Hand-over note: visit to a raspberry growers' co-operative

Their canes stand in plastic tunnels, in rows 2.5 m apart. Standard orchard sprayers are too wide and too wet for them. They want a narrow trailed air-shear sprayer, in which fast air tears the liquid into fine drops. Our dealers expect 60 a year. It is a middle-priced machine: cost matters, but a breakdown in picking season matters more.

**Work**
- 400 litres of spray liquid, plus rinse water of a tenth of that and 15 litres for washing hands, as the sprayer standards ask.
- 250 l/ha at 5 km/h.
- Leaf hangs from 0.5 to 1.8 m high on both sides, starting about 0.7 m from the alley's middle. The aim must adjust by 25° up and down and 10° fore and aft, and stay put over ruts.
- Each side must shut off from the cab.
- They mix in the yard, and want no air blast then.
- 150 hours a season for ten years.

**Limits**
- 1.2 m wide, 2.1 m high, 3.8 m from hitch pin to tail.
- 550 kg empty, for soft alleys.
- It works in wet, chemicals and mud. Loose leaves cover the tunnel floor.

**Tractor (given)**
- PTO at 540 rpm, up to 320 N m, with a six-spline 1 3/8 inch stub to ISO 500 type 1.
- Drawbar to ISO 6489-3 for a 40 mm eye, about 300 mm above ground. The stub ends 400 mm ahead of the pin and 220 mm above the eye.
- Pull up to 4 kN. It turns square to the sprayer at the tunnel's end with the shaft running.
- 12 V sockets for lamps and controls.

Guarding must meet ISO 13857.

We have the usual farm-machinery shop: machining, sheet and tube work, welding, painting and assembly. Our regular suppliers do forging, foundry work, plastics, rubber, plating, gear cutting, heat treatment, electronics and hydraulics.

The designer's answer:

## What the tunnel and tractor dictate

- **Liquid:** 250 l/ha × 5 km/h × 2.5 m / 600 = 5.2 l/min.
- **Air:** I aim for 75 m/s at the outlets. That alone needs 0.6 × 75² = 3.4 kPa, so the fan must give about 4 kPa.
- **Power:** 320 N m at 540 rpm is 18 kW. Outlets of 0.024 m² in all pass 1.8 m³/s. At 4 kPa and an assumed 50% efficiency the fan takes 14.4 kW, or 255 N m at the PTO.
- **Weight:** about 480 kg empty plus 455 kg of liquids.

## Main choices

| Choice | Taken | Alternative, and why it loses |
|---|---|---|
| Fan | Centrifugal, 400 mm | A single axial stage of this size falls well short of 4 kPa |
| Step-up to 3,800 rpm | Two spur stages | Belts: a 90 mm pulley needs a 634 mm partner, which at shaft height 375 mm hangs 58 mm off the ground |
| Blower's place | Behind the tank | In front, eight 104 mm hoses pass the tank where canes snag them. The price is a 930 mm line shaft |
| Wheels | Two tandem bogies | Single axle: a 50 mm bump on the 850 mm track sways the top outlets 102 mm; a bogie's worse wheel gives 67 mm |
| Outlets | Eight hoses to aimable spouts | A fixed slot tower can't follow the canes |

## Fitting 400 litres between the tyres

The tyres stand 610 mm apart inside. The tank is 480 mm wide at its foot and swells to 700 mm above them. It is 1,000 mm long and holds an estimated 440 litres. Its floor falls to a central sump.

Each bogie carries wheels 230 mm behind and 430 mm ahead of its pivot. The pivot lies behind the centre of mass, so the parked machine rests on its jockey wheel. The rear wheels then carry 65% of the load, about 270 kg each, on 500 kg hubs. Each wheel's middle stands 177 mm outside its beam's and twists it, so the beam is S355 box with 5 mm walls.

The drawbar is 76.2 mm box, 4 mm thick. In a square turn the pull acts sideways: 4 kN × 0.96 m / 24.9 cm³ = 154 MPa. About 1 kN on the eye adds 39 MPa. That leaves a factor of 1.2 against yield in S235. It is too little for the one piece that holds the sprayer to the tractor, so the wall must grow to 6.35 mm. With the 100 mm of length that the square turn adds, 5 kN × 1.06 m / 34 cm³ = 156 MPa, a factor of 1.5, for about 6 kg more.

## Fast air without leaves

The impeller has sixteen aluminium blades between disc and shroud. Its tip runs at 80 m/s, and spin alone puts 2,700 × 80² = 17 MPa of hoop stress into the rim. A steel scroll leads the air up to a distributor with eight 95 mm stubs. Each hose carries 0.225 m³/s at 32 m/s, a velocity head of 0.6 kPa; a 76 mm hose would have 1.5 kPa.

The intake is a 400 mm pipe whose mouth stands 1.4 to 1.6 m high, above the litter. A screw cap at its lowest place lets leaves and water out. An arm can reach in there, so the inlet guard has 10 mm slots. From guard to blades is 84 mm inward and 9 mm outward; ISO 13857 asks 80 mm. The narrow slots cost some air.

## From 540 to 3,800 rpm

55:25 and 64:20 teeth of module 2.5 give 7.04.

| Place | Needs | Has |
|---|---|---|
| PTO | 255 N m fan + 44 N m pump at 15 bar relief | 320 N m |
| 28 mm shaft seats, 24 mm left under the key | 118 MPa at 320 N m; 147 MPa when the clutch slips at 400 N m | 42CrMo4: about 430 MPa shear yield if quenched and tempered; keyway fatigue still to be worked out |
| Lay pinion, 145 N m on 31.25 mm | 4.6 kN; 220 MPa at the tooth root | Case-hardened 16MnCr5 |
| Layshaft's loaded bearing | 4.1 kN at 1,188 rpm | 6305: about 2,300 h. A 6205 would last about 560 h |

For yard mixing, the 55-tooth wheel slides 36 mm and clears its pinion by 4 mm. The pump keeps running. The meeting tooth ends are pointed, and are engaged with the PTO stopped. A stay ties the gearbox's free end to both rails, to lift its vibration modes above the fan's 63 Hz; those modes are still to be calculated.

## Pump and liquid

Two diaphragms on one eccentric sweep 2 × 77 cm² × 9 mm × 540 = 75 l/min. Spouts and agitator need 14 l/min at 3 bar. The surplus returns over the tank floor and turns its contents over in under seven minutes. Two SPA belts drive the pump one to one, and a screw pushes its sledge to tension them.

At each spout a 1.0 mm disc sets the dose. Two solenoid valves of 18 W shut the sides; together they draw 3 A through a 5 A fuse.

## Holding the aim

A band grips each spout's neck. Two bolted pivots give ±30° of tilt and ±15° of swing, with pins in slots as stops. Bolt friction holds the setting, and the hose bends to follow.

## Materials and processes at 60 a year

| Pieces | Material | Process and what it asks |
|---|---|---|
| Frame | S235 | Sawn box section, laser-cut plate, welded, coated |
| Bogie beams, cross axle | S355 | Sawn and milled; turned |
| Blower, guards | S235 sheet, 1.2 to 4.8 mm | Laser, plain bends and single-radius rolls |
| Inlet ring | DC01 | Spun over a mandrel |
| Impeller | 5052 | Laser, rolled, welded to disc and shroud; steel hub bolted on |
| Tank, distributor | HDPE | Rotomoulded; even walls, wide radii |
| Intake duct | HDPE pipe | Mitred, welded |
| Spout halves | PP | Injection moulded; one shape serves both halves, so 960 a year share a mould |
| Gear and pump housings | Grey iron | Sand cast; draft, and the gearbox's bearing seats bored in one set-up for each half |
| Gears, layshaft, output shaft | 16MnCr5 | Turned, hobbed, hardened, ground |
| Input shaft, PTO shaft, crankshaft | 42CrMo4 | Turned; keyways milled; bearing seats ground on input shaft and crankshaft |

Bought: hubs, wheels, towing eye, jockey wheel, cardan shaft, couplings, bearings, belts, diaphragms, valves, control block, filter, hoses, jets and lamps.

## Hoses and cables

Liquid lines are tied along the long air hoses. Lamp cables run in grommets under the frame. A mast beside the drawbar carries both tractor leads high over the cardan shaft.

## Assembly and service

Weld and coat the frame, then fit bogies, line shaft, blower with gearbox, pump and belts. Controls, tank, duct, rear bar, spouts, hoses and wheels follow. The belt guard comes off with two screws once the cardan shaft is uncoupled, and belts slip over the free shaft ends. The dose disc lies under a hand cap.

## Check against the brief

- **Width 1.2 m:** met, 1.09 m over the tyres.
- **Height 2.1 m:** met, 1.90 m with the top spouts fully raised.
- **Length 3.8 m:** met, 3.44 m from pin to the duct's rear edge, and 3.54 m with the longer drawbar.
- **Mass 550 kg:** estimated at 430 kg; a piece-by-piece sum with the cardan shaft comes nearer 480 kg. To be weighed.
- **400 l, rinse and hand water:** 400 l met by estimate. The clean-water tanks, rated 40 l and 15 l, hold only 39.6 l and 14.6 l as drawn: not yet met, and both must grow. All three volumes to be tested.
- **250 l/ha:** eight discs should pass 5.3 l/min at 3 bar; to be tested.
- **Leaf from 0.5 to 1.8 m:** spouts stand from 0.36 to 1.74 m; cover and air speed to be tested.
- **Aim:** range met, ±30° against 25° and ±15° against 10°. Grip over ruts is to be tested, as is the top right hose, which has little spare length at its lower stop.
- **Side shut-off:** not yet met. Valves and cab lead are there, but the cab's switch box isn't in the model yet.
- **Yard mixing:** met, as the sliding wheel clears its pinion by 4 mm and the fan stands.
- **1,500 hours:** met by calculation for the gearbox bearings; the rest is to be tested.
- **PTO torque:** estimated at 299 of 320 N m. Below 46% efficiency of fan and gears together it would exceed the limit, so it is to be tested; if it does, the outlets must narrow.
- **4 kN pull:** not yet met, as the 4 mm drawbar holds by calculation only with the thin factor above; its welds are to be tested.
- **Square turn:** not yet met, and to be tested with the shaft running. The cardan shaft fits: it shortens to 776 mm of its 740 to 1,100 mm, and the 80° joint at the tractor bends 66°. But the plain joint at the sprayer bends 26°, which drives the fan unevenly and may slip the 400 N m clutch. A second wide-angle joint must take its place. With 110 mm between its crosses it needs a drawbar about 100 mm longer, or the shaft can't close in the turn; that length and the joint's room over the drawbar are still to be checked.
- **Guarding:** inlet met, 93 mm against 80, but only up to 10 mm of slot. Wider ones need 100 mm, so the slots must have no plus tolerance. The whole machine is to be inspected.
- **Hitch and sockets:** met, with a 40 mm eye 296 mm high, a six-spline yoke and a seven-pole plug each for lamps and controls.
- **Wet, chemicals and mud:** to be tested.
- **Cost:** not costed. Our own pump and gearbox castings need patterns for only 60 sets a year, and must be priced against bought units before release.

Other weak spots: two diaphragms in a V deliver unevenly and lean on the pulsation damper, and the pointed teeth don't enter from every position. The ripple at the spouts is to be measured, and a safe way to turn the shaft by hand worked out.

Open points, which the model below doesn't show yet; no sprayer is released before all are settled:

- the drawbar's thicker wall and added length
- the cardan shaft's joint at the sprayer
- the cab's switch box and larger clean-water tanks

design.py (build123d, millimetres) builds the pieces and their assembly, and ends with product, the parts list, where each made piece names the folder of its shop programs. Its other words: bodies: what moves as one, the first standing still; joins: how the copies of a body hold; joints: a tree, each at 0 in the pose drawn; stops: copies that meet at the end of a range; loops: pins that close a linkage; couples: gears, screws, belts and cables; rolls: how it runs on the floor; cables: drawn only; order: each copy with the way it comes from, and how far; show: about six seconds of the product at work; along: threaded on before the wire is fixed; slings: cloth or cord fast to two bodies; in_place: wound, tied or threaded where it sits; carries: the load of its use; yearly: how many are made in a year; spec: the ratings, loads, sizes and flows of such a product; drives: what moves each axis; tools: tool points with their payload; tolerances: datums, sizes and fits that matter, by piece. Part 1 of 6:

FILE: design.py
"""Narrow trailed air-shear sprayer for cane fruit: PTO drive, centrifugal blower, eight aimable spouts."""

import functools
import math

from build123d import *


# Stock sheet and plate; x is to the right, y forward from the rear bar, z up
GA22, GA18, GA14, GA12, GA11 = 0.76, 1.21, 1.9, 2.66, 3.04
PLATE_5, PLATE_6, PLATE_8, PLATE_10 = 4.76, 6.35, 7.94, 9.53
TUBE, TUBE_WALL = 50.8, 3
CLEAR = {5: 5.5, 6: 6.6, 8: 9, 10: 11, 12: 13.5, 16: 17.5}  # clearance holes, ISO 273
PLASTIC_PILOT, DOWEL_SLIP, LEAD_IN, WELD_PLAY = 3.6, 6.02, 0.5, 0.35

# Frame
RAIL_X, RAIL_H, RAIL_TOP, RAIL_END = 240, 101.6, 490, 1990
MAST_Y, MAST_FOOT, MAST_TOP, TIE_Z = 405, 200, 1660, 1255
MAST_FRONT, RAIL_Z, SPAN = MAST_Y + TUBE, RAIL_TOP - RAIL_H / 2, 2 * RAIL_X - TUBE
SLEEVE_D, SLEEVE_HOLE = 15.875, 16  # welded through the tubes, so that no bolt crushes them
BEARER_YS, GUSSET = (760, 1030, 1290), 150
WELD_NUT = (17, 8, 12.5, 1.15)  # DIN 929 M10: flats, height, hole and depth of its pilot
BULKHEAD_YS, BULKHEAD_FOOT, BULKHEAD_BOTTOM, SHAFT_HOLE = (1730, 1977), 70, 175, 50
DRAWBAR, DRAWBAR_WALL, DRAWBAR_Z, DRAWBAR_YS = 76.2, 4, 238, (1722, 2820)  # straight, so that the cardan shaft clears it on a crest
HITCH_Y, HITCH_PLATE = 2950, (88, 82)
EYE_BORE, EYE_D, EYE_NECK, EYE_SHANK = 40, 100, 90, (50, 40, 280)  # towing eye to ISO 8755
EYE_Z = DRAWBAR_Z + (DRAWBAR + EYE_SHANK[1]) / 2  # level on a tractor's drawbar to ISO 6489-3
DECK_YS, DECK_W, BAY_SCREW_YS, BAY_GAP, BAY_DRAIN = (1720, 1990), 510, (1770, 1946), 2, 8
STAND_AT, STAND_H = (215, 1770), 720
PANEL_X, PANEL_W, PANEL_ZS = 190, 360, (805, 1235)
GUIDE, GUIDE_X, GUIDE_Y, GROMMET = 24, 175, 170, (8, 13, 14.6, 17)  # tabs that carry the lamps' cables; bore, groove, lip and flange

# Running gear
TYRE_D, TYRE_W, RIM_D, RIM_W, TRACK = 576, 240, 305, 180, 850
TREAD_ROWS, TREAD_DEPTH, TREAD_PITCH = 64, 5, 33
AXLE_Z, WHEEL_YS = TYRE_D / 2, (700, 1360)
BOGIE_Y, BEAM_X, BEAM_H, BEAM_OVER = 930, 248, 76.2, 45  # the pivot lies well behind the centre of mass
BEAM_WALL = 5  # the side walls hold the overhung stub axles
BOGIE_ARMS = [y - BOGIE_Y for y in WHEEL_YS]
BEAM_ENDS = (BOGIE_ARMS[0] - BEAM_OVER, BOGIE_ARMS[1] + BEAM_OVER)
AXLE_D, AXLE_FILLET, AXLE_BOLT, JOURNAL_X, JOURNAL_CONE = 69.85, 5.5, 16, 145, (194, 224)
INNER_BUSH, OUTER_BUSH = (55, 65, 35, 75, 5), (45, 51, 35, 61, 3)  # bore, outside, length in the boss, flange and its thickness
THRUST_RING, JOURNAL_PLAY, BOGIE_END_PLAY = (75, 8), 0.2, 1  # turned faces alone set the end play
BOSS_DS, BOSS_L, GREASE_ROOM, NIPPLE_AT = (80, 63), 120, 54, 45
BOSS_X = JOURNAL_X + THRUST_RING[1] + INNER_BUSH[4]
AXLE_END = BOSS_X + BOSS_L + OUTER_BUSH[4] + BOGIE_END_PLAY
HANGER_X, HANGER_R, HANGER_LAP = 130, 60, 40  # its weld keeps clear of the axle's shoulder
STUB_D, HUB_D, HUB_X, WHEEL_PCD, WHEEL_SEAT = 40, 72, 415, 100, (26, 7)  # a pressed cone seat for each bolt
JOCKEY_Y, JOCKEY_D, JOCKEY_TUBE, JOCKEY_ZS = 2400, 200, 48, (395, 455)
JOCKEY_LIFT, JOCKEY_DROP, JOCKEY_L = 120, 130, 450  # sets the eye from 130 to 475 above the ground
JOCKEY_ARM = 130  # keeps the jack out of the cardan shaft's way in a turn
JOCKEY_X = DRAWBAR / 2 + JOCKEY_ARM + PLATE_10 + 45
LEAD_MAST_D, LEAD_MAST_WALL, LEAD_MAST_R, LEAD_MAST_LEAN, LEAD_MAST_FOOT = 25.4, 2.1, 64, 18, (42, 212)  # holds the leads high over the cardan shaft
LEAD_MAST_RUNS, LEAD_MAST_BENDS = (950, 100, 30), (90, 45)  # stem, peg and upturned tip
LEAD_D, LEAD_COIL_R, LEAD_COILS = 8, 130, {"cab lead": (14, 32, 44), "lamp lead": (68, 86)}  # along the peg: each lead's guide, then its spare turns

# Rear bar
BAR_W, BAR_BOTTOM, BAR_TOP, BAR_LIP = 746, 195, 378, 50
BAR_BOLTS, BAR_HOLE_PITCH = ((252, 222), (236, 362)), 52
LAMP_X, LAMP_Z, LAMP_W, LAMP_H, LAMP_DEEP, LAMP_STUDS = 320, 252, 100, 96, 42, 56
LAMP_BOOT = 8  # the cable's rubber boot reaches through the bar
TRIANGLE, TRIANGLE_X, TRIANGLE_Z, TRIANGLE_T = 150, 310, 322, 6
TRIANGLE_HOLES = (20, 85)

# Blower
FAN_Z, CASING_R, CASING_X, CASING_Y = 580, 365, 15, 220
THROAT_XS, THROAT_TOP, TONGUE_Z = (CASING_X - CASING_R, -80), 1260, 786
SCROLL_TOP_X, SCROLL_X = 30, -42  # the centres of the scroll's two arcs, which widen from the tongue to the throat
SCROLL_R = SCROLL_X - THROAT_XS[0]
SCROLL_TOP_R = SCROLL_X + SCROLL_R - SCROLL_TOP_X
CASING_IN = (CASING_Y + GA11, MAST_Y - PLATE_5)
CASING_BOLT_ZS, CASING_DRAIN, GUTTER_DRAIN = (525, 720), 10, (-73, 220)
INLET_D, INLET_PCD, INLET_FLANGE_D = 412, 460, 500
BELL_THROAT, BELL_R, BELL_DEPTH = 262, 40, 82
GRILLE_RINGS, GRILLE_PITCH, GRILLE_BAR = 13, 14, 4  # slots to ISO 13857 keep a hand in the cleanout from the blades
IMPELLER_D, IMPELLER_EYE, DISC_Y, BLADES = 400, 276, 381, 16
BLADE_H, BLADE_R, BLADE_ARC, BLADE_RS = 80, 65, 54, (140, 196)  # 41 degrees at the inlet, 102 at the tip
FAN_HUB_D, FAN_HUB_L, FAN_FLANGE_D, FAN_FLANGE_T, FAN_PCD = 50, 46, 100, 10, 76
HEAD_XS, HEAD_YS, HEAD_ZS = (-390, 110), (126, 399), (1212, 1266, 1366, 1424)
HEAD_WALL, HEAD_R, HEAD_BEAD, HEAD_PLAY = 5, 12, 3, 0.8
INSERT_D, INSERT_L, INSERT_FLANGE = 8, 9, 14  # the flange fills the play and bears on the throat
STUB_XS, STUB_YS, STUB_H = (-320, -200, -80, 40), (197, 317), 42

# Intake duct
DUCT_D, DUCT_WALL, DUCT_LEAN, DUCT_SLOPE, DUCT_CUT = 400, 8, 12, 50, 20
DUCT_L, DUCT_SEAM, DUCT_FLANGE_D, DUCT_FLANGE_T = 744, (-154, 799), 520, 12
DUCT_MID_L = (DUCT_SEAM[1] - FAN_Z) / math.cos(math.radians(DUCT_SLOPE))
DUCT_KNEE = DUCT_SEAM[0] + DUCT_MID_L * math.sin(math.radians(DUCT_SLOPE))
DUCT_END = CASING_Y - 2 * GA14 - DUCT_FLANGE_T
STRAP_AT, STRAP_W, STRAP_WRAP, STRAP_BOLTS = 305, 125, 210, ((82, 98), (-45, 45))
STAY, STAY_BOLT_X, BACKING_W, BACKING_LAP = 38.1, 42, 120, 5
CLEANOUT_Y, CLEANOUT_D, CLEANOUT_L, CLEANOUT_THREAD, CLEANOUT_DRAIN = 115, 110, 40, 16, 6  # at the duct's lowest place

# Air hoses and spouts
BORE, HOSE_WALL, HOSE_RIB, HOSE_PITCH, CUFF = 95, 1, 3.5, 16, 35
NECK_L, SPOUT_WALL, FAN_FLARE = 85, 2.5, 0.41
FAN_HALF = 13  # the eight mouths leave 0.024 square metres for the air
FAN_ROWS = ((0, BORE / 2), (21, 35), (42, 24), (63, 16), (84, FAN_HALF))
MOUTH_X, MOUTH_R, JET_ANGLES, DENT_ANGLES = -32, 180, (-25.5, -8.5, 8.5, 25.5), (-17, 0, 17)
DENT_L, DENT_R, DENT_LIFT = 50, 14.5, 6
CLIP_BOSS_D, CLIP_BOSS_H, SHUT_OFF, GATE_GAP = 6.5, 6.5, 3, 0.6
CLIP_W, CLIP_RS, CLIP_SCREW_R, JET_R, JET_D = 10, (133, 186), 139, 172, 5
ELBOW_RUN, ELBOW_R, ELBOW_TAIL = 30, 55, 42
BAND_W, BAND_GAP, BAND_EAR, BAND_BOLT = 25, 8, 76, 66
BAND_HOLE, BAND_HOLE_ANGLE, JOINER_D, JOINER_L = 5, 155, 21, 18
BLOCK_W, BLOCK_T, BLOCK_XS = 25.4, 15.875, (-28, 13)
KNUCKLE_W, KNUCKLE_DROP, SWING_Y, STOP_R, STOP_D, STOP_PLAY = 50, 45, 91, 16, 6, 0.3
KNUCKLE_Y = BORE / 2 + GA14 + BLOCK_T
BRACKET_REACH, BRACKET_LEG, TILT, SWING = 33, 60, 30, 15
BAND_LOW, BAND_TOP, VALVE_X = 70, 35, -14
# spout: side, band centre (x, y, z), tilt, holder ahead (1) or behind (-1), turn of the elbow (None: no elbow)
SPOUTS = {
    "low left": (-1, (227, -BRACKET_REACH - SWING_Y, 362), 14, 1, 42),
    "low right": (1, (227, -BRACKET_REACH - SWING_Y, 362), 6, 1, 42),
    "waist left": (-1, (220, CASING_Y - BRACKET_REACH - SWING_Y, 955), 0, 1, 80),
    "waist right": (1, (220, CASING_Y - BRACKET_REACH - SWING_Y, 955), 0, 1, 90),
    "shoulder left": (-1, (175, MAST_FRONT + BRACKET_REACH + SWING_Y, 1335), 0, -1, 115),
    "shoulder right": (1, (175, MAST_FRONT + BRACKET_REACH + SWING_Y, 1335), 0, -1, 118),
    "top left": (-1, (128, MAST_Y - PLATE_6 + BRACKET_REACH + SWING_Y, 1740), 18, -1, None),
    "top right": (1, (128, MAST_FRONT + PLATE_6 - BRACKET_REACH - SWING_Y, 1740), 18, 1, None),
}
# hose: its stub (column, row) and the points that it passes
HOSES = {
    "low left": ((1, 0), [(-202, 172, 1598), (-175, 59, 1671), (-160, -75, 1551), (-223, -109, 1344), (-259, -157, 1150), (-263, -205, 953), (-244, -249, 764), (-195, -283, 608), (-140, -267, 493)]),
    "low right": ((3, 0), [(47, 168, 1595), (85, 56, 1660), (145, -61, 1524), (193, -76, 1302), (265, -127, 1098), (292, -186, 901), (285, -244, 733), (232, -291, 588), (156, -268, 482)]),
    "waist left": ((0, 0), [(-328, 169, 1582), (-334, 59, 1634), (-306, -45, 1526), (-259, 0, 1352), (-173, 50, 1203)]),
    "waist right": ((3, 1), [(72, 304, 1600), (150, 234, 1650), (201, 101, 1524), (231, 108, 1372), (227, 95, 1198), (164, 93, 1141)]),
    "shoulder left": ((0, 1), [(-309, 347, 1555), (-383, 523, 1625), (-372, 594, 1625), (-127, 652, 1534)]),
    "shoulder right": ((2, 1), [(-91, 339, 1528), (-114, 392, 1555), (-120, 480, 1547), (-25, 621, 1594), (44, 668, 1531)]),
    "top left": ((2, 0), [(-101, 221, 1595), (-85, 233, 1701), (1, 364, 1811), (22, 469, 1748), (-11, 504, 1723)]),
    "top right": ((1, 1), [(-197, 308, 1518), (-204, 292, 1619), (-152, 319, 1691), (-28, 360, 1691)]),
}

# Tank
TANK_Y, TANK_L, TANK_WALL, TANK_R, TANK_END_R = 1160, 1000, 6, 60, 50
TANK_SIDE = ((240, 0), (350, 440), (350, 640), (300, 760))
FLOOR_FALL, TANK_BEARER_AT = (155, 375), 400  # between these the floor falls from the bearers to the rails
SUMP, SUMP_R, SUMP_DRAFT, SUMP_BLENDS = (350, 190, 44), 36, 10, (6, 12)
STOP_X, STOP_GAP, STOP_FOOT, STOP_L, WATER_STAND_L = (SPAN - TUBE) / 2, 6, 400, 320, 1030  # posts at both ends of the tank
TANK_H, WAIST_AT, WAIST_W, WAIST_RAMP, WAIST_DEEP = TANK_SIDE[-1][1], 300, 50, 35, 10
TANK_STRAP_W, TANK_STRAP_Z, FLUTE_X = 40, 430, 110
STRAP_GAP, STRAP_LUG = 55, (14.287, 2.1, 35)  # a screw draws each strap's halves together; the lug's diameter, wall and length
STRAP_SCREW_L = 160  # threaded to the head, so that it draws in 55 and lets out 24
CHEEK_W, CHEEK_ZS, CHEEK_GAP, CHEEK_BEND, CHEEK_VENT = 80, (440, 670), 3, 18, 8  # four cheeks locate the tank sideways
FILLER_D, LID_D, LID_PCD, LID_OPEN = 300, 360, 336, 105
# Ports as (x, y, diameter): suction, drain and sight tube in the sump; drain cord, sight tube and return in the roof
FLOOR_PORTS, ROOF_PORTS = ((115, 0, 42), (-115, -32, 42), (-115, 45, 22)), ((-140, 195, 22), (-25, 385, 22), (75, 400, 32))
WALL_PORT, WALL_PORT_D = (25, 130), 22  # for the agitator
TICK, TICK_ZS = (40, 3.175, 1), (128, 221, 306, 386, 462, 536, 611, 687)  # one for each 50 litres, behind the sight tube
WATER_ZS, WATER_RAIL, WATER_EAR = (905, 1395), 30, 15
WATER_TANKS = {"Rinse tank": (-175, 250, 360), "Hand-wash tank": (-375, 130, 270)}  # middle, width and depth

# Gearbox, along its shafts from the blower's wall
MODULE, BACKLASH, TEETH = 2.5, 0.15, {"input": 55, "lay pinion": 25, "lay wheel": 64, "output": 20}
LAY_Y = MODULE * (TEETH["input"] + TEETH["lay pinion"]) / 2
OUT_Y = LAY_Y + MODULE * (TEETH["lay wheel"] + TEETH["output"]) / 2
PTO_Z = FAN_Z - OUT_Y
BOX_ROOM, BOX_R, BOX_WALL, BOX_FLANGE, BOX_FLANGE_T = (176, 340), 55, 7, 16, 12
BOX_MID, BOX_SPLIT, BOX_END, BOX_BOSS, DRAFT, CAST_STOCK, CAST_R = 88, 78, 174, (26, 148), 1.5, 2.5, 3
BOX_FEET = [(x, y) for x in (-60, 60) for y in (40, 212)]
BOX_SCREWS = [(x, BOX_MID + y) for x in (-102.5, 102.5) for y in (-110, 0, 110)] + [(x, BOX_MID + y) for x in (-33, 33) for y in (-184.5, 184.5)]
BOX_DOWELS = ((102.5, BOX_MID - 70), (-102.5, BOX_MID + 55))
BOX_JACKS, SEAL_BOSS = [(-x, y) for x, y in BOX_DOWELS], (64, 178)  # two threads press the cover off
BOX_PLUGS, PLUG_D, PLUG_THREAD = ((0, -61), (-58, 20), (-52, 228)), 16, 12  # drain, sight glass, filler
PLUG_BOSS, PLUG_SPOT, PLUG_FACE = (26, 9), 24, BOX_END - 2
BOX_STAYS, STAY_BOSS_D = [(x, 170) for x in (-55, 55)], 26  # a stay ties the cover's end to both rails, which lifts the gearbox's modes over the fan's speed
BOX_STAY_XS, BOX_STAY_TOP, BOX_STAY_BEND = (115, 212), 30, 12  # each foot's inner and outer edge; the web's height over its bolts
STAY_PAD_XS, STAY_PAD_YS, STAY_PAD_BOLTS = (170, 255), (490, 572), ((192, 510), (192, 548))
B6205, B6305, B6206, B6010 = (25, 52, 15), (25, 62, 17), (30, 62, 16), (50, 80, 16)  # bearings to ISO 15
END_PLAY, SHAFT_GRIP = 0.5, 0.01  # the bearings' seats on the shafts are ground to k5
SEAL_25, SEAL_30, SEAL_12 = (25, 40, 7), (30, 47, 7), (12, 22, 6)  # lip seals to DIN 3760
WHEEL_Z, WHEEL_W, WHEEL_HUB, WHEEL_BORE, GROOVE = 64, 30, (60, 48), 35, (48, 33, 41.5)
WHEEL_NOSE, KEY_SLIP = (40, 2), 0.1  # in neutral the nose meets the bearing's inner ring only
LAY_WHEEL_ZS, LAY_PINION_ZS, OUT_PINION_ZS = (30, 58), (62, 96), (28, 60)
TOOTH_RIDGE = 0.2  # the tooth ends that slide into mesh are pointed like roofs, and turn the idle fan until they enter
SHIFT = BOX_BOSS[1] - WHEEL_Z - WHEEL_HUB[1]
ROD_AT, ROD_D, ROD_BOSS_D, ROD_BOSS_END, DETENT_Z = (65, 55), 12, 32, 208, 160
FORK_Z = WHEEL_Z + (GROOVE[1] + GROOVE[2] - PLATE_8) / 2
KEY_6, KEY_8, KEY_10 = (6, 6, 3.5, 2.8), (8, 7, 4, 3.3), (10, 8, 5, 3.3)  # DIN 6885: width, height, depth in the shaft, depth in the hub
COUPLING_BORE = 28
# shafts: (diameter, from, to); keyways: (key, diameter, middle, length)
INPUT_STEPS = ((25 + SHAFT_GRIP, 11, 26), (30, 26, 60), (40, 60, WHEEL_Z), (WHEEL_BORE - 0.04, WHEEL_Z, 148), (30 + SHAFT_GRIP, 148, 190), (COUPLING_BORE, 190, 255))
INPUT_KEYS = ((KEY_10, WHEEL_BORE, 105, 70), (KEY_8, COUPLING_BORE, 224, 56))
LAY_STEPS = ((25 + SHAFT_GRIP, 9, 26), (30.05, 26, 58), (40, 58, 62), (MODULE * (TEETH["lay pinion"] + 2), *LAY_PINION_ZS), (32, 96, 148), (25 + SHAFT_GRIP, 148, 163))
LAY_KEYS = ((KEY_8, 30, 42, 25),)
OUTPUT_STEPS = ((19.98, -58, -14), (25 + SHAFT_GRIP, -14, 26), (32, 26, 28), (MODULE * (TEETH["output"] + 2), *OUT_PINION_ZS), (32, 60, 148), (25 + SHAFT_GRIP, 148, 163))
OUTPUT_KEYS = ((KEY_6, 20, -36, 36),)
ROD_STEPS = ((8, FORK_Z - 11, FORK_Z + PLATE_8), (ROD_D - 0.05, FORK_Z + PLATE_8, 218), (8, 218, 232))

# Drive line
LINE_D, LINE_YS, COUPLING_D, COUPLING_L = 31.75, (664, 1594), 80, 130
LINE_KEYS = ((KEY_8, LINE_D, 31, 56), (KEY_8, LINE_D, LINE_YS[1] - LINE_YS[0] - 31, 56))
PTO_D, PTO_YS = 34.9, (1598, 2140)
SPLINE_D, SPLINE_W, SPLINE_ROOT, SPLINE_L = 34.85, 8.56, 14.1, 68  # six splines to ISO 500 type 1
YOKE_BORE, YOKE_GROOVE, YOKE_MINOR = 34.96, 8.71, 29.75  # the hub of that standard
PTO_GROOVE = (29.4, 11, 38)  # for the yoke's locking pin: diameter, width, middle from the end
BELT_Y, PULLEY_D, PULLEY_W, BELT_PITCH, BELT = 2010, 150, 36, 15, (12.7, 10)  # two SPA belts
PTO_L = PTO_YS[1] - PTO_YS[0]
PTO_STEPS = ((COUPLING_BORE, 0, 66), (PTO_D, 66, PTO_L - SPLINE_L - 8), (SPLINE_D, PTO_L - SPLINE_L - 8, PTO_L))
PTO_KEYS = ((KEY_8, COUPLING_BORE, 31, 56), (KEY_10, PTO_D, BELT_Y + PULLEY_W / 2 - PTO_YS[0], 36))
TUNNEL_YS, TUNNEL_SIDE = (586, BULKHEAD_YS[0] - 1), ((68, -47), (46, -47), (46, 15), (12, RAIL_TOP - TUBE - PTO_Z))  # the line shaft's guard
TUNNEL_FLOORS, TUNNEL_FLOOR_L, TUNNEL_SCREW, SHEET_PILOT = 3, 380, (59, 100), 3.7
UNIT_W, UNIT_PITCH, UNIT_T = 117, 92, 15  # flange bearing UCF207
GUARD_R, GUARD_YS, GUARD_POSTS, POST_D = 114, (1996, 2062), ((-100, 478), (-30, 476)), 19.05
GUARD_ENDS = ((-12, 394), (-135, 586))  # the centres of its round ends leave room for the belts' take-up
SHIELD_R, SHIELD_L, SHIELD_ANGLES = 125, 230, (-70, 250)  # it laps 55 over the cardan's bell, and the drawbar closes it below
WINDOW_ANGLES, WINDOW_ZS, FLAP_LAP = (62, 118), (16, 116), (9, 12)  # a hand reaches the locking pin through it
CARDAN_Y, YOKE_DEEP, YOKE_L, CLUTCH = 2078, 62, 152, (130, 45, 105)
CARDAN_JOINT, CARDAN_GUARD, WIDE_JOINT = 175, 66, (62, 55)  # the wide-angle joint at the tractor: its radius, and from its middle to each cross
TRACTOR_STUB = (400, 220)  # the end of the tractor's stub, ahead of the hitch pin and above the eye, to ISO 6489-3
CARDAN_WAY = Vector(0, HITCH_Y + TRACTOR_STUB[0] + YOKE_DEEP - YOKE_L - CARDAN_Y - CARDAN_JOINT, EYE_Z + TRACTOR_STUB[1] - PTO_Z)
CARDAN_SPAN, CARDAN_RISE = CARDAN_WAY.length, math.degrees(math.atan2(CARDAN_WAY.Z, CARDAN_WAY.Y))

# Diaphragm pump, about its crank
PUMP_X, PUMP_Y, PUMP_FOOT, THROW, BANK = -120, 1900, 80, 4.5, 45
CYLINDER_Z = 13  # each cylinder stands in the plane of its rod's bearing
SLEDGE_W, SLEDGE_YS, SLEDGE_BOLT, PUMP_SLIDE = 230, (-120, 88), (62, -105), 40  # 17 of slack to lay the belts on, 22 of take-up
TENSION_Y, TENSION_Z, TENSION_GAP, TENSION_LUG, TENSION_L = 35, 20, 50, 34, 120  # the screw that pushes the sledge
GUARD_SLOT, SLOT_COVER, CRANK_SLEEVE = 40, (220, 28), (50.8, 2.1, 2)  # the cover's width and height over the crank; the sleeve's diameter, wall and gap to the pump
PUMP_Z = RAIL_TOP + PLATE_6 + PLATE_10 + PUMP_FOOT
BELT_SPAN = math.hypot(PUMP_X, PUMP_Z - PTO_Z)
DECK_FACE, SEAT_W, SEAT_T, SEAT_BOLTS = 105, 150, 14, 58
DRUM_R, DRUM_H, CRANK_ROOM, NOSE_R, NOSE_H = 64, 38, (56, 30), 42, 59
NECK_RS, NECK_AT, NECK_WALL = (22, 56), (44, 86), 7
PUMP_LUG, PUMP_LUG_H, PUMP_DOWEL, PUMP_FEET = (58, -46), 24, (88, -69), (85, 32)
CRANK_STEPS = ((30 + SHAFT_GRIP, -46, -30), (36, -30, 30), (30 + SHAFT_GRIP, 30, 64), (COUPLING_BORE, 64, BELT_Y + PULLEY_W - PUMP_Y + 4))
CRANK_COLLAR, CRANK_KEYS = (57, CYLINDER_Z - B6010[2] / 2), ((KEY_8, COUPLING_BORE, BELT_Y + PULLEY_W / 2 - PUMP_Y, 36),)
CONROD_L, CONROD_EYE, CONROD_W, CONROD_PAD, PISTON_D, PISTON_T = 105, 96, 28, 26, 80, 12
CONROD_ZS, CONROD_SHOULDER, CONROD_GRIP = (2, 28), 74, 0.05  # the grip outlasts 50 K of warming
SHAFT_CLIP, BORE_CLIP = (47, 57, 2, 2.15), (83.5, 70, 2.5, 2.65)  # DIN 471 50 and DIN 472 80: groove, free edge, thickness, groove's width
DIAPHRAGM_D, DIAPHRAGM_T, CHAMBER_D, CHAMBER_H, CLAMP_DISC = 142, 3, 116, 28, (76, 5)
FOLD_BLEND, CLAMP_EDGE, CHAMBER_EDGE = 4, 2, 5  # the diaphragm lies on round edges of piston and crankcase, and leaves disc and head over round ones
FOLD_RS, FOLD_SLOPE = (PISTON_D / 2 - FOLD_BLEND, CHAMBER_D / 2 + CHAMBER_EDGE), 80  # the convolution that rolls with the stroke
RIM_BEAD, BEAD_GROOVE, NECK_MOUTH = (4, 2.5), 4.763, (2 * (FOLD_RS[1] - FOLD_BLEND), 13)
PISTON_COLLAR, BOLT_SEAL = 20, (12.7, 19, 1.5)  # the collar limits the diaphragm's squeeze to a fifth
DIAPHRAGM_SEAT, DIAPHRAGM_RECESS = DIAPHRAGM_T - 0.6, DIAPHRAGM_D + 0.5
DOME_D, DOME_H, VALVE_D, VALVE_H, VALVE_PITCH, VALVE_PORT = 132, 50, 40, 16, 26, 32
VALVE_CORD, VALVE_GROOVE = 2.5, (46.6, 2)  # an O-ring round each valve, squeezed by a fifth
CAP_SIZE, CAP_SCREW, CAP_TAP, CAP_POCKET, PORT_Z, G34 = (116, 66, 45), 21, 14, 36, 20, (26.44, 1.814)  # ports G3/4

# Controls and junction board
PANEL_Y = STAND_AT[1] + TUBE / 2 + PLATE_6
CONTROL_AT, FILTER_AT, DAMPER_AT, JUNCTION_AT = (PANEL_X, 1217), (290, 830), (128, 905), (280, 1040)
CONTROL_PITCH, MOUNT_PITCH, JUNCTION_PITCH, MOUNT_T = 240, 60, 158, 6
JUNCTION, JUNCTION_WALL, BOARD, BOARD_HOLE, BOARD_Z = (140, 110, 50), 3, (110, 76, 1.6), (50, 33), 11
GLAND_AT, TERMINAL_Y, TERMINAL_PITCH = ((-38, -1), (-13, -1), (13, -1), (38, -1), (-20, 1), (20, 1)), 32, 3.5
PLUGS_Y = 2740
MANIFOLD_Z, MANIFOLD_PITCH, MANIFOLD_T, OUTLETS = 1080, 134, 26, (-45, -15, 15, 45)

X, Y, Z = Vector(1, 0, 0), Vector(0, 1, 0), Vector(0, 0, 1)
UP = (Align.CENTER, Align.CENTER, Align.MIN)
DOWN = (Align.CENTER, Align.CENTER, Align.MAX)
CUT, SIDES, HANDS = Mode.SUBTRACT, (-1, 1), ("left", "right")


def sin(degrees):
    return math.sin(math.radians(degrees))


def cos(degrees):
    return math.cos(math.radians(degrees))


def tan(degrees):
    return math.tan(math.radians(degrees))


def polar(radius, degrees):
    return radius * cos(degrees), radius * sin(degrees)


# ---- Features that many pieces share

def box_tube(width, height, length, wall=TUBE_WALL):
    with BuildPart() as tube:
        with BuildSketch():
            RectangleRounded(width, height, 2 * wall)
            RectangleRounded(width - 2 * wall, height - 2 * wall, wall, mode=CUT)
        extrude(amount=length)
    return tube.part


def revolved(outline):
    """A turned body from its half section, as (radius, z); a third number rounds that corner."""
    with BuildPart() as body:
        with BuildSketch(Plane.XZ) as section:
            Polygon(*(corner[:2] for corner in outline), align=None)
            for r, z, radius in (corner for corner in outline if len(corner) > 2):
                fillet(section.vertices().sort_by_distance((r, z))[0], radius)
        revolve(axis=Axis.Z)
    return body.part


def stepped(steps, edge=0.5):
    """The outside of a stepped shaft as (radius, z), with every outer corner broken."""
    line = []
    for k, (d, start, end) in enumerate(steps):
        before, after = (steps[j][0] if 0 <= j < len(steps) else 0 for j in (k - 1, k + 1))
        a, b = min(edge, (d - before) / 2), min(edge, (d - after) / 2)
        line += [(d / 2 - a, start), (d / 2, start + a)] if a > 0.1 else [(d / 2, start)]
        line += [(d / 2, end - b), (d / 2 - b, end)] if b > 0.1 else [(d / 2, end)]
    return [p for k, p in enumerate(line) if not k or math.dist(p, line[k - 1]) > 1e-6]


def bored(steps, bore, edge=0.5):
    """The half section of a stepped ring whose bore has a lead-in at both ends."""
    start, end = steps[0][1], steps[-1][2]
    return [*stepped(steps), (bore / 2 + edge, end), (bore / 2, end - edge), (bore / 2, start + edge), (bore / 2 + edge, start)]


def shaft(steps, keys=()):
    """A stepped shaft with its keyways toward +x."""
    with BuildPart() as body:
        add(revolved([(0, steps[0][1]), *stepped(steps), (0, steps[-1][2])]))
        for key, d, middle, length in keys:
            with BuildSketch(Plane((d / 2 - key[2], 0, middle), x_dir=Z, z_dir=X)):
                SlotOverall(length, key[0])
            extrude(amount=2 * key[2], mode=CUT)
    return body.part


def keyway(key, bore):
    """The broached slot of a hub, toward +x."""
    with BuildPart() as slot:
        Box(bore / 2 + key[3], key[0], 600, align=(Align.MIN, Align.CENTER, Align.CENTER))
    return slot.part


def ring(outer, inner, height, start=0):
    with BuildPart() as body:
        with BuildSketch(Plane.XY.offset(start)):
            Circle(outer / 2)
            Circle(inner / 2, mode=CUT)
        extrude(amount=height)
    return body.part


def pin(d, start, end):
    """A cylinder between two points."""
    start, end = Vector(start), Vector(end)
    return Solid.make_cylinder(d / 2, (end - start).length, Plane(start, z_dir=end - start))


def folded(corners, radii, thickness):
    """The section of a bent strip. The corners run along one face; the metal lies to their right."""
    with BuildSketch() as section:
        with BuildLine():
            FilletPolyline(*corners, radius=radii)
            offset(amount=thickness, side=Side.RIGHT)
        make_face()
    return section.sketch


def sector(inner, outer, start, end):
    with BuildSketch() as section:
        with BuildLine():
            for r in (inner, outer):
                ThreePointArc(polar(r, start), polar(r, (start + end) / 2), polar(r, end))
            for a in (start, end):
                Line(polar(inner, a), polar(outer, a))
        make_face()
    return section.sketch


def gear_outline(teeth):
    """Involute teeth of 20 degrees, the first on +x."""
    pitch = MODULE * teeth / 2
    base, root, tip = pitch * cos(20), pitch - 1.25 * MODULE, pitch + MODULE
    unroll = lambda r: math.degrees(math.sqrt(max(r * r / base ** 2 - 1, 0)) - math.acos(min(base / r, 1)))
    half = lambda r: 90 / teeth - math.degrees(BACKLASH / 2 / pitch) + unroll(pitch) - unroll(r)
    foot = max(base, root)
    with BuildSketch() as outline:
        with BuildLine() as edges:
            flank = [Edge.make_three_point_arc(*(polar(r, half(r)) for r in (tip, pitch, foot)))]
            if base > root:
                flank.append(Edge.make_line(polar(base, half(base)), polar(root, half(base))))
            tooth = [*flank, *(e.mirror(Plane.XZ) for e in flank),
                     Edge.make_three_point_arc(polar(tip, -half(tip)), (tip, 0), polar(tip, half(tip))),
                     Edge.make_three_point_arc(polar(root, half(foot)), polar(root, 180 / teeth), polar(root, 360 / teeth - half(foot)))]
            add([e.rotate(Axis.Z, 360 * k / teeth) for k in range(teeth) for e in tooth])
        make_face()
    return outline.sketch


def tooth_gaps(teeth, start, end):
    with BuildPart() as gaps:
        with BuildSketch(Plane.XY.offset(start)):
            Circle(MODULE * (teeth + 4) / 2)
            add(gear_outline(teeth), mode=CUT)
        extrude(amount=end - start)
    return gaps.part


def roof_depth(teeth, r):
    """How deep two roofs of 45 degrees would meet in the gap between their teeth, at this radius."""
    return r * sin(180 / teeth) - TOOTH_RIDGE / 2


def roof_rs(teeth):
    """The roofs reach from the working depth to beyond the tips."""
    return MODULE * (teeth / 2 - 1), MODULE * (teeth / 2 + 3)


def tooth_roofs(teeth, end, way):
    """The notches that point the teeth at one end; way is the side of that end on which they lie."""
    half, (inner, outer) = 180 / teeth, roof_rs(teeth)
    apex, depth = TOOTH_RIDGE / 2 / sin(half), roof_depth(teeth, inner)
    with BuildPart() as notch:
        with BuildSketch(Plane((0, 0, end), X, Z * way)) as mouth:
            Polygon((apex, 0), *[(outer, s * (outer - apex) * tan(half)) for s in SIDES], align=None)
            fillet(mouth.vertices().sort_by(Axis.X)[0], depth)
        extrude(amount=depth - 0.3, taper=45)
    return [notch.part.rotate(Axis.Z, half * (2 * k + 1)) for k in range(teeth)]


# ---- Frame

def make_rail():
    with BuildPart() as rail:
        add(box_tube(TUBE, RAIL_H, RAIL_END - MAST_FRONT))
        with BuildSketch(Plane.YZ):
            with Locations(*[(RAIL_Z - TANK_STRAP_Z, TANK_Y + s * WAIST_AT - MAST_FRONT) for s in SIDES]):
                Circle(SLEEVE_HOLE / 2)
        extrude(amount=TUBE, both=True, mode=CUT)
        with BuildSketch(Plane.XZ.offset(-RAIL_H / 2)):  # threads for the bay guard
            with Locations(*[(0, y - MAST_FRONT) for y in BAY_SCREW_YS]):
                Circle(6 / 2)
        extrude(amount=TUBE_WALL, mode=CUT)
    return rail.part


POST_L = MAST_TOP - MAST_FOOT - TUBE / 2


def make_mast_post():
    """Its top is mitred, and falls toward +x."""
    with BuildPart() as post:
        add(box_tube(TUBE, TUBE, MAST_TOP - MAST_FOOT))
        with BuildSketch(Plane.XZ):
            with Locations(*[(0, z - MAST_FOOT) for z in CASING_BOLT_ZS]):
                Circle(SLEEVE_HOLE / 2)
        extrude(amount=TUBE, both=True, mode=CUT)
        split(bisect_by=Plane((0, 0, POST_L), z_dir=X + Z), keep=Keep.BOTTOM)
    return post.part


def make_post_cap():
    with BuildPart() as cap:
        with BuildSketch():
            RectangleRounded(TUBE / sin(45) - 4, TUBE - 3, 6)
        extrude(amount=GA11)
    return cap.part


def make_crossmember():
    return box_tube(TUBE, TUBE, SPAN)


def make_mast_tie():
    with BuildPart() as tie:
        add(box_tube(TUBE, TUBE, SPAN))
        with BuildSketch(Plane.YZ):
            with Locations(*[(0, SPAN / 2 + s * STAY_BOLT_X) for s in SIDES]):
                Circle(SLEEVE_HOLE / 2)
        extrude(amount=TUBE, both=True, mode=CUT)
    return tie.part


def make_crush_sleeve():
    return ring(SLEEVE_D, CLEAR[10], TUBE, -TUBE)


def make_rear_arm():
    return box_tube(TUBE, TUBE, MAST_Y - GA11 - PLATE_10)


def make_bar_foot():
    (x, low), (_, high) = BAR_BOLTS
    with BuildPart() as foot:
        with BuildSketch():
            with Locations((x, (low + high) / 2 - 6)):
                RectangleRounded(84, high - low + 44, 6)
            with Locations(*BAR_BOLTS):
                Circle(12 / 2, mode=CUT)
        extrude(amount=PLATE_10)
    return foot.part


def make_gusset():
    with BuildPart() as gusset:
        with BuildSketch():
            Polygon((12, 0), (GUSSET, 0), (GUSSET, 15), (15, GUSSET), (0, GUSSET), (0, 12), align=None)
        extrude(amount=PLATE_6)
    return gusset.part


def make_axle_hanger():
    """It bears under two crossmembers, and rises between them."""
    back, front = (y - BOGIE_Y - s * TUBE / 2 for y, s in zip(BEARER_YS, SIDES))
    seat = RAIL_TOP - TUBE - AXLE_Z
    corner = lambda y, s: [(s * HANGER_R, -HANGER_R), (y + s * HANGER_LAP, seat - 15), (y + s * HANGER_LAP, seat), (y, seat), (y, seat + HANGER_LAP)]
    with BuildPart() as hanger:
        with BuildSketch() as outline:
            Polygon(*corner(front, 1), *corner(back, -1)[::-1], align=None)
            fillet(outline.vertices().group_by(Axis.Y)[0], HANGER_R - 10)
            Circle((AXLE_D + WELD_PLAY) / 2, mode=CUT)
        extrude(amount=PLATE_10)
    return hanger.part


def make_bulkhead():
    side = [(BULKHEAD_FOOT, BULKHEAD_BOTTOM), (SPAN / 2, RAIL_TOP - RAIL_H), (SPAN / 2, RAIL_TOP)]
    with BuildPart() as bulkhead:
        with BuildSketch():
            Polygon(*side, *[(-x, z) for x, z in side[::-1]], align=None)
            with Locations((0, DRAWBAR_Z)):
                RectangleRounded(DRAWBAR + WELD_PLAY, DRAWBAR + WELD_PLAY, 2 * DRAWBAR_WALL, mode=CUT)
            with Locations((0, PTO_Z)):
                Circle(SHAFT_HOLE / 2, mode=CUT)
                with GridLocations(UNIT_PITCH, UNIT_PITCH, 2, 2):
                    Circle(12 / 2, mode=CUT)
        extrude(amount=PLATE_10)
    return bulkhead.part


def make_bay_guard():
    """A pan that closes the room between the bulkheads; it is screwed up under both rails."""
    foot, top = BULKHEAD_FOOT + BAY_GAP, RAIL_TOP - RAIL_H
    side = [(foot, BULKHEAD_BOTTOM - BAY_GAP), (SPAN / 2 + 2 * BAY_GAP, top), (RAIL_X + 18, top)]
    with BuildPart() as guard:
        with BuildSketch(Plane.XZ.offset(-BULKHEAD_YS[0])):
            add(folded([*[(-x, z) for x, z in side[::-1]], *side], [2.5 + GA14, 2.5, 2.5, 2.5 + GA14], GA14))
        extrude(amount=BULKHEAD_YS[0] - BULKHEAD_YS[1] - PLATE_10)
        with Locations(*[(s * RAIL_X, y, top) for s in SIDES for y in BAY_SCREW_YS]):
            Cylinder(CLEAR[6] / 2, GA14, align=DOWN, mode=CUT)
        with Locations(*[(0, y, BULKHEAD_BOTTOM - BAY_GAP) for y in BAY_SCREW_YS]):
            Cylinder(BAY_DRAIN / 2, GA14, align=DOWN, mode=CUT)
    return guard.part


def make_drawbar():
    return box_tube(DRAWBAR, DRAWBAR, DRAWBAR_YS[1] - DRAWBAR_YS[0], DRAWBAR_WALL)


def make_hitch_plate():
    """It closes the drawbar; the eye's shank lies on its top edge, at y = 0."""
    with BuildPart() as plate:
        with BuildSketch():
            RectangleRounded(*HITCH_PLATE, 10, align=(Align.CENTER, Align.MAX))
        extrude(amount=PLATE_10)
    return plate.part


def make_tank_bearer():
    return box_tube(TUBE, TUBE, 2 * RAIL_X + TUBE)


def make_tank_cheek():
    """It closes a bearer's end, and leans out beside the tank's wall."""
    (foot, _), (belly, height), x = *TANK_SIDE[:2], RAIL_X + TUBE / 2
    lean = (belly - foot) / height
    knee = RAIL_TOP + (x - CHEEK_GAP - foot) / lean
    with BuildPart() as cheek:
        with BuildSketch(Plane.XZ):
            add(folded([(x, CHEEK_ZS[0]), (x, knee), (x + (CHEEK_ZS[1] - knee) * lean, CHEEK_ZS[1])], [CHEEK_BEND + PLATE_8], PLATE_8))
        extrude(amount=CHEEK_W / 2, both=True)
        fillet(cheek.faces().sort_by(Axis.Z)[-1].edges().sort_by(SortBy.LENGTH)[:2], 20)
        add(pin(CHEEK_VENT, *[(x + reach, 0, RAIL_TOP + TUBE_WALL + CHEEK_VENT / 2) for reach in (0, PLATE_8)]), mode=CUT)
    return cheek.part


def make_tank_stop():
    return box_tube(TUBE, TUBE, STOP_L)


def make_water_stand():
    return box_tube(TUBE, TUBE, WATER_STAND_L)


def water_screws():
    return [x + s * (width / 2 - 2 * WATER_EAR) for x, width, _ in WATER_TANKS.values() for s in SIDES]


def make_water_rail():
    xs = water_screws()
    with BuildPart() as rail:
        with BuildSketch():
            with Locations(((min(xs) + max(xs)) / 2, 0)):
                RectangleRounded(max(xs) - min(xs) + WATER_RAIL, WATER_RAIL + 10, 6)
            with Locations(*[(x, 0) for x in xs]):
                Circle(8 / 2, mode=CUT)
        extrude(amount=PLATE_10)
    return rail.part


def make_weld_nut():
    flats, height, hole, pilot = WELD_NUT
    with BuildPart() as nut:
        with BuildSketch():
            RegularPolygon(flats / 2, 6, major_radius=False)
        extrude(amount=height)
        Cylinder(hole / 2 - 0.1, pilot, align=DOWN)
        Cylinder(10 / 2, 2 * height, mode=CUT)
    return nut.part


def sledge_bolts():
    return [(s * SLEDGE_BOLT[0], SLEDGE_BOLT[1]) for s in SIDES]


def make_pump_deck():
    with BuildPart() as deck:
        with BuildSketch():
            with Locations((0, sum(DECK_YS) / 2)):
                RectangleRounded(DECK_W, DECK_YS[1] - DECK_YS[0], 10)
            with Locations((PUMP_X, PUMP_Y)):
                with Locations(*sledge_bolts()):
                    Circle(WELD_NUT[2] / 2, mode=CUT)
                with GridLocations(0, 2 * WEEP[1], 1, 2):  # under the crankcase's drains
                    SlotCenterToCenter(2 * PUMP_SLIDE, CLEAR[10], mode=CUT)
        extrude(amount=PLATE_6)
    return deck.part


SUNK_HEAD = (22.4, 6.2)  # ISO 10642 M10


def make_pump_sledge():
    """The pump is screwed to it from below."""
    with BuildPart() as sledge:
        with BuildSketch():
            with Locations((0, sum(SLEDGE_YS) / 2)):
                RectangleRounded(SLEDGE_W, SLEDGE_YS[1] - SLEDGE_YS[0], 8)
            with Locations(*sledge_bolts()):
                SlotCenterToCenter(2 * PUMP_SLIDE, CLEAR[10], mode=CUT)
            with GridLocations(0, 2 * WEEP[1], 1, 2):
                Circle(12 / 2, mode=CUT)
        extrude(amount=PLATE_10)
        with GridLocations(2 * PUMP_FEET[0], 2 * PUMP_FEET[1], 2, 2):
            Cylinder(CLEAR[10] / 2, PLATE_10, align=UP, mode=CUT)
            Cone(SUNK_HEAD[0] / 2, 10 / 2, SUNK_HEAD[1], align=UP, mode=CUT)
    return sledge.part


def make_tension_lug():
    with BuildPart() as lug:
        with BuildSketch() as outline:
            Rectangle(TENSION_LUG, TENSION_Z + TENSION_LUG / 2, align=(Align.CENTER, Align.MIN))
            fillet(outline.vertices().group_by(Axis.Y)[-1], 10)
            with Locations((0, TENSION_Z)):
                Circle(10 / 2, mode=CUT)
        extrude(amount=PLATE_10)
    return lug.part


def make_thrust_pad():
    """On the sledge's edge, where the tension screw's tip bears."""
    with BuildPart() as pad:
        with BuildSketch() as outline:
            Rectangle(TENSION_LUG, 2 * (TENSION_Z - PLATE_10), align=(Align.CENTER, Align.MIN))
            fillet(outline.vertices().group_by(Axis.Y)[-1], 6)
        extrude(amount=PLATE_6)
    return pad.part

def make_slot_cover():
    """About the pump's shaft. It rides on the sledge, and keeps the belt guard's slot shut over the whole take-up."""
    width, top = SLOT_COVER
    with BuildPart() as cover:
        with BuildSketch() as outline:
            with Locations((0, top)):
                Rectangle(width, top + PUMP_FOOT + PLATE_10 - 2, align=(Align.CENTER, Align.MAX))
            fillet(outline.vertices().group_by(Axis.Y)[-1], GUARD_SLOT / 2)
            Circle(GUARD_SLOT / 2, mode=CUT)
        extrude(amount=GA12)
    return cover.part


CRANK_SLEEVE_L = SLEDGE_YS[1] - NOSE_H - CRANK_SLEEVE[2]


def make_crank_sleeve():
    """It guards the pump's shaft between the crankcase and the slot's cover."""
    d, wall, _ = CRANK_SLEEVE
    return ring(d, d - 2 * wall, CRANK_SLEEVE_L)


def make_control_stand():
    return box_tube(TUBE, TUBE, STAND_H)


def panel_threads():
    return [(x + s * pitch / 2, z) for (x, z), pitch in ((CONTROL_AT, CONTROL_PITCH), (JUNCTION_AT, JUNCTION_PITCH)) for s in SIDES]


def panel_holes():
    """Filter and damper are screwed on from behind."""
    return [(x + s * MOUNT_PITCH / 2, z) for x, z in (FILTER_AT, DAMPER_AT) for s in SIDES]


def make_control_panel():
    with BuildPart() as panel:
        with BuildSketch():
            with Locations((PANEL_X, sum(PANEL_ZS) / 2)):
                RectangleRounded(PANEL_W, PANEL_ZS[1] - PANEL_ZS[0], 25)
            with Locations(*panel_threads()):
                Circle(6 / 2, mode=CUT)
            with Locations(*panel_holes()):
                Circle(CLEAR[6] / 2, mode=CUT)
        extrude(amount=PLATE_6)
    return panel.part


def make_cable_guide():
    with BuildPart() as tab:
        with BuildSketch():
            RectangleRounded(GUIDE, GUIDE, 3)
            Circle(GROMMET[1] / 2, mode=CUT)
        extrude(amount=GA11)
    return tab.part


def make_grommet():
    bore, groove, lip, flange = (d / 2 for d in GROMMET)
    return revolved([(bore, -2.5), (groove - 0.5, -2.5), (lip, 0), (groove, 0), (groove, GA11), (flange, GA11), (flange - 1, GA11 + 2.5), (bore, GA11 + 2.5)])


def make_manifold_pad():
    with BuildPart() as pad:
        with BuildSketch():
            RectangleRounded(MANIFOLD_PITCH + 20, 30, 4)
            with GridLocations(MANIFOLD_PITCH, 0, 2, 1):
                Circle(5 / 2, mode=CUT)
        extrude(amount=PLATE_10)
    return pad.part


def make_jockey_arm():
    return box_tube(TUBE, TUBE, JOCKEY_ARM)


def make_jockey_plate():
    bottom = DRAWBAR_Z - 32
    with BuildPart() as plate:
        with BuildSketch():
            with Locations((0, (bottom + JOCKEY_ZS[1] + 25) / 2)):
                RectangleRounded(130, JOCKEY_ZS[1] + 25 - bottom, 12)
            with Locations(*[(s * 45, z) for s in SIDES for z in JOCKEY_ZS]):
                Circle(10 / 2, mode=CUT)
        extrude(amount=PLATE_10)
    return plate.part


def lead_mast_line():
    """The stem stands along z, and the peg turns toward +x."""
    (stem, peg, tip), (over, up) = LEAD_MAST_RUNS, LEAD_MAST_BENDS
    with BuildLine(Plane.XZ) as centre:
        run = Line((0, 0), (0, stem))
        for angle, length in ((-over, peg), (up, tip)):
            bend = JernArc(run @ 1, run % 1, LEAD_MAST_R, angle)
            run = Line(bend @ 1, bend @ 1 + (bend % 1) * length)
    return Wire(centre.line.edges())


def make_lead_mast():
    path = lead_mast_line()
    with BuildPart() as mast:
        with BuildSketch():
            Circle(LEAD_MAST_D / 2)
            Circle(LEAD_MAST_D / 2 - LEAD_MAST_WALL, mode=CUT)
        sweep(path=path)
    return mast.part


def make_mast_plug():
    rib = LEAD_MAST_D / 2 - LEAD_MAST_WALL
    return revolved([(0, 0), (rib - 2, 0), (rib - 2, -12), (rib - 1, -12), (rib, -10), (rib, 0), (LEAD_MAST_D / 2, 0), (LEAD_MAST_D / 2, 4, 2), (0, 4)])


GUARD_POST_L = GUARD_YS[1] - BULKHEAD_YS[1] - PLATE_10


def make_guard_post():
    with BuildPart() as post:
        Cylinder(POST_D / 2, GUARD_POST_L, align=DOWN)
        Cylinder(8 / 2, 20, align=DOWN, mode=CUT)
    return post.part


def make_towing_eye():
    """About the hitch pin; its flat shank runs back along -y."""
    width, height, length = EYE_SHANK
    with BuildPart() as eye:
        for back, section in ((EYE_D / 2 - 14, (44, 26)), (EYE_NECK, (width, height)), (length, (width, height))):
            with BuildSketch(Plane.XZ.offset(back)):
                RectangleRounded(*section, 3)
        loft(ruled=True)
        add(revolved(bored(((EYE_D, -15, 15),), EYE_BORE, 4)))
    return eye.part


def make_tube_plug(height):
    with BuildPart() as plug:
        with BuildSketch():
            RectangleRounded(TUBE, height, 2 * TUBE_WALL)
        extrude(amount=4)
        with BuildSketch():
            RectangleRounded(TUBE - 2 * TUBE_WALL, height - 2 * TUBE_WALL, TUBE_WALL)
            Rectangle(TUBE - 12, height - 12, mode=CUT)
        extrude(amount=-14)
    return plug.part


# ---- Running gear

JOURNAL_RS = [(bush[0] - JOURNAL_PLAY) / 2 for bush in (INNER_BUSH, OUTER_BUSH)]
AXLE_LINE = [(AXLE_D / 2, JOURNAL_X), (JOURNAL_RS[0], JOURNAL_X, AXLE_FILLET), *zip(JOURNAL_RS, JOURNAL_CONE), (JOURNAL_RS[1], AXLE_END - 1), (JOURNAL_RS[1] - 1, AXLE_END)]
BOSS_SHOULDER = BEAM_X - TUBE / 2 - BOSS_X
BOSS_STEPS = ((BOSS_DS[0], 0, BOSS_SHOULDER), (BOSS_DS[1], BOSS_SHOULDER, BOSS_L))
AXLE_TAP, BEAM_HOLES = 32, (BOSS_DS[1] + 0.1, STUB_D + 0.1)


def make_cross_axle():
    half = [*AXLE_LINE, (0, AXLE_END)]
    with BuildPart() as axle:
        add(revolved([*[(r, -z, *radius) for r, z, *radius in half[::-1]], *half]))
        for s in SIDES:
            add(pin(AXLE_BOLT, (0, 0, s * AXLE_END), (0, 0, s * (AXLE_END - AXLE_TAP))), mode=CUT)
    return axle.part


def make_bogie_beam():
    with BuildPart() as beam:
        with Locations((0, 0, BEAM_ENDS[0])):
            add(box_tube(TUBE, BEAM_H, BEAM_ENDS[1] - BEAM_ENDS[0], BEAM_WALL))
        with BuildSketch(Plane.YZ):
            Circle(BEAM_HOLES[0] / 2)
            with Locations(*[(0, arm) for arm in BOGIE_ARMS]):
                Circle(BEAM_HOLES[1] / 2)
        extrude(amount=TUBE, both=True, mode=CUT)
    return beam.part


def make_bogie_boss():
    """Both seats are bored in line after it is welded into the beam; grease fills the room between the bushes."""
    with BuildPart() as boss:
        add(shaft(BOSS_STEPS))
        add([bearing_seat(INNER_BUSH[1], (0, 0), 0, GREASE_ROOM), bearing_seat(OUTER_BUSH[1], (0, 0), BOSS_L, GREASE_ROOM)], mode=CUT)
        add(pin(6, (0, 0, NIPPLE_AT), (BOSS_DS[0], 0, NIPPLE_AT)), mode=CUT)
    return boss.part


def make_bogie_bush(size):
    bore, d, length, flange, lip = size
    return revolved(bored(((d + 0.05, -length, 0), (flange, 0, lip)), bore))


THRUST_BORE = [(INNER_BUSH[0] / 2, THRUST_RING[1]), (INNER_BUSH[0] / 2, AXLE_FILLET), (INNER_BUSH[0] / 2 + AXLE_FILLET, 0)]


def make_thrust_ring():
    """Its chamfer spans the axle's fillet, and gives the inner bush a flat face."""
    return revolved([*stepped(((THRUST_RING[0], 0, THRUST_RING[1]),)), *THRUST_BORE])


NIPPLE_THREAD = 5.5


def make_grease_nipple():
    with BuildPart() as nipple:
        add(revolved([(0, -NIPPLE_THREAD), (3, -NIPPLE_THREAD), (3, 3), (2.2, 5.5), (3.25, 7.5, 1.5), (2, 10), (0, 10)]))
        with BuildSketch():
            RegularPolygon(7 / 2, 6, major_radius=False)
        extrude(amount=3)
    return nipple.part


def make_axle_washer():
    return ring(OUTER_BUSH[3], CLEAR[16], PLATE_6)


def make_stub_axle():
    return shaft(((STUB_D, BEAM_X - TUBE / 2 - 5, HUB_X - 70), (30, HUB_X - 70, HUB_X + 30), (38, HUB_X + 30, HUB_X + 42)))


def wheel_bolts():
    return [polar(WHEEL_PCD / 2, 45 + 90 * k) for k in range(4)]


def make_wheel_hub():
    with BuildPart() as hub:
        add(revolved([(15.1, -69.8), (HUB_D / 2, -69.8), (HUB_D / 2, -14), (66, -14), (66, 0), (30, 0), (30, 34), (25, 56), (0, 56),
                      (0, 44), (20, 44), (20, 29.8), (15.1, 29.8)]))
        with Locations(*wheel_bolts()):
            Cylinder(12 / 2, 14, align=DOWN, mode=CUT)
    return hub.part


def make_rim():
    r, w = RIM_D / 2, RIM_W / 2
    barrel = [(r + 16, w + 2), (r, w), (r, w - 24), (r - 22, w - 38), (r - 22, 38 - w), (r, 24 - w), (r, -w), (r + 16, -w - 2)]
    with BuildPart() as rim:
        add(revolved([*barrel, *[(a - 2.5 * (a <= r), z + math.copysign(2.5, z) * (abs(z) >= w)) for a, z in barrel[::-1]]]))
        add(revolved([(30.2, -10), (72, -10), (100, 14), (r - 23, 14), (r - 23, 18), (98.5, 18), (70.5, -6), (30.2, -6)]))
        with Locations(*[(x, y, -10) for x, y in wheel_bolts()]):
            Cone(WHEEL_SEAT[0] / 2 + 3, WHEEL_SEAT[0] / 2, WHEEL_SEAT[1], align=UP)
            Cylinder(CLEAR[12] / 2, WHEEL_SEAT[1], align=UP, mode=CUT)
            Cone(12 / 2, 12 / 2 + WHEEL_SEAT[1] * tan(30), WHEEL_SEAT[1], align=UP, mode=CUT)
    return rim.part


def make_wheel_bolt():
    """Its cone of 60 degrees starts at z = 0, on the hub's face."""
    cone = WHEEL_SEAT[1] + 1
    with BuildPart() as bolt:
        add(revolved([(0, -18), (5.2, -18), (6, -17.2), (6, 0), (6 + cone * tan(30), cone), (6 + cone * tan(30), cone + 2), (0, cone + 2)]))
        with BuildSketch(Plane.XY.offset(cone + 2)):
            RegularPolygon(17 / 2, 6, major_radius=False)
        extrude(amount=12)
    return bolt.part
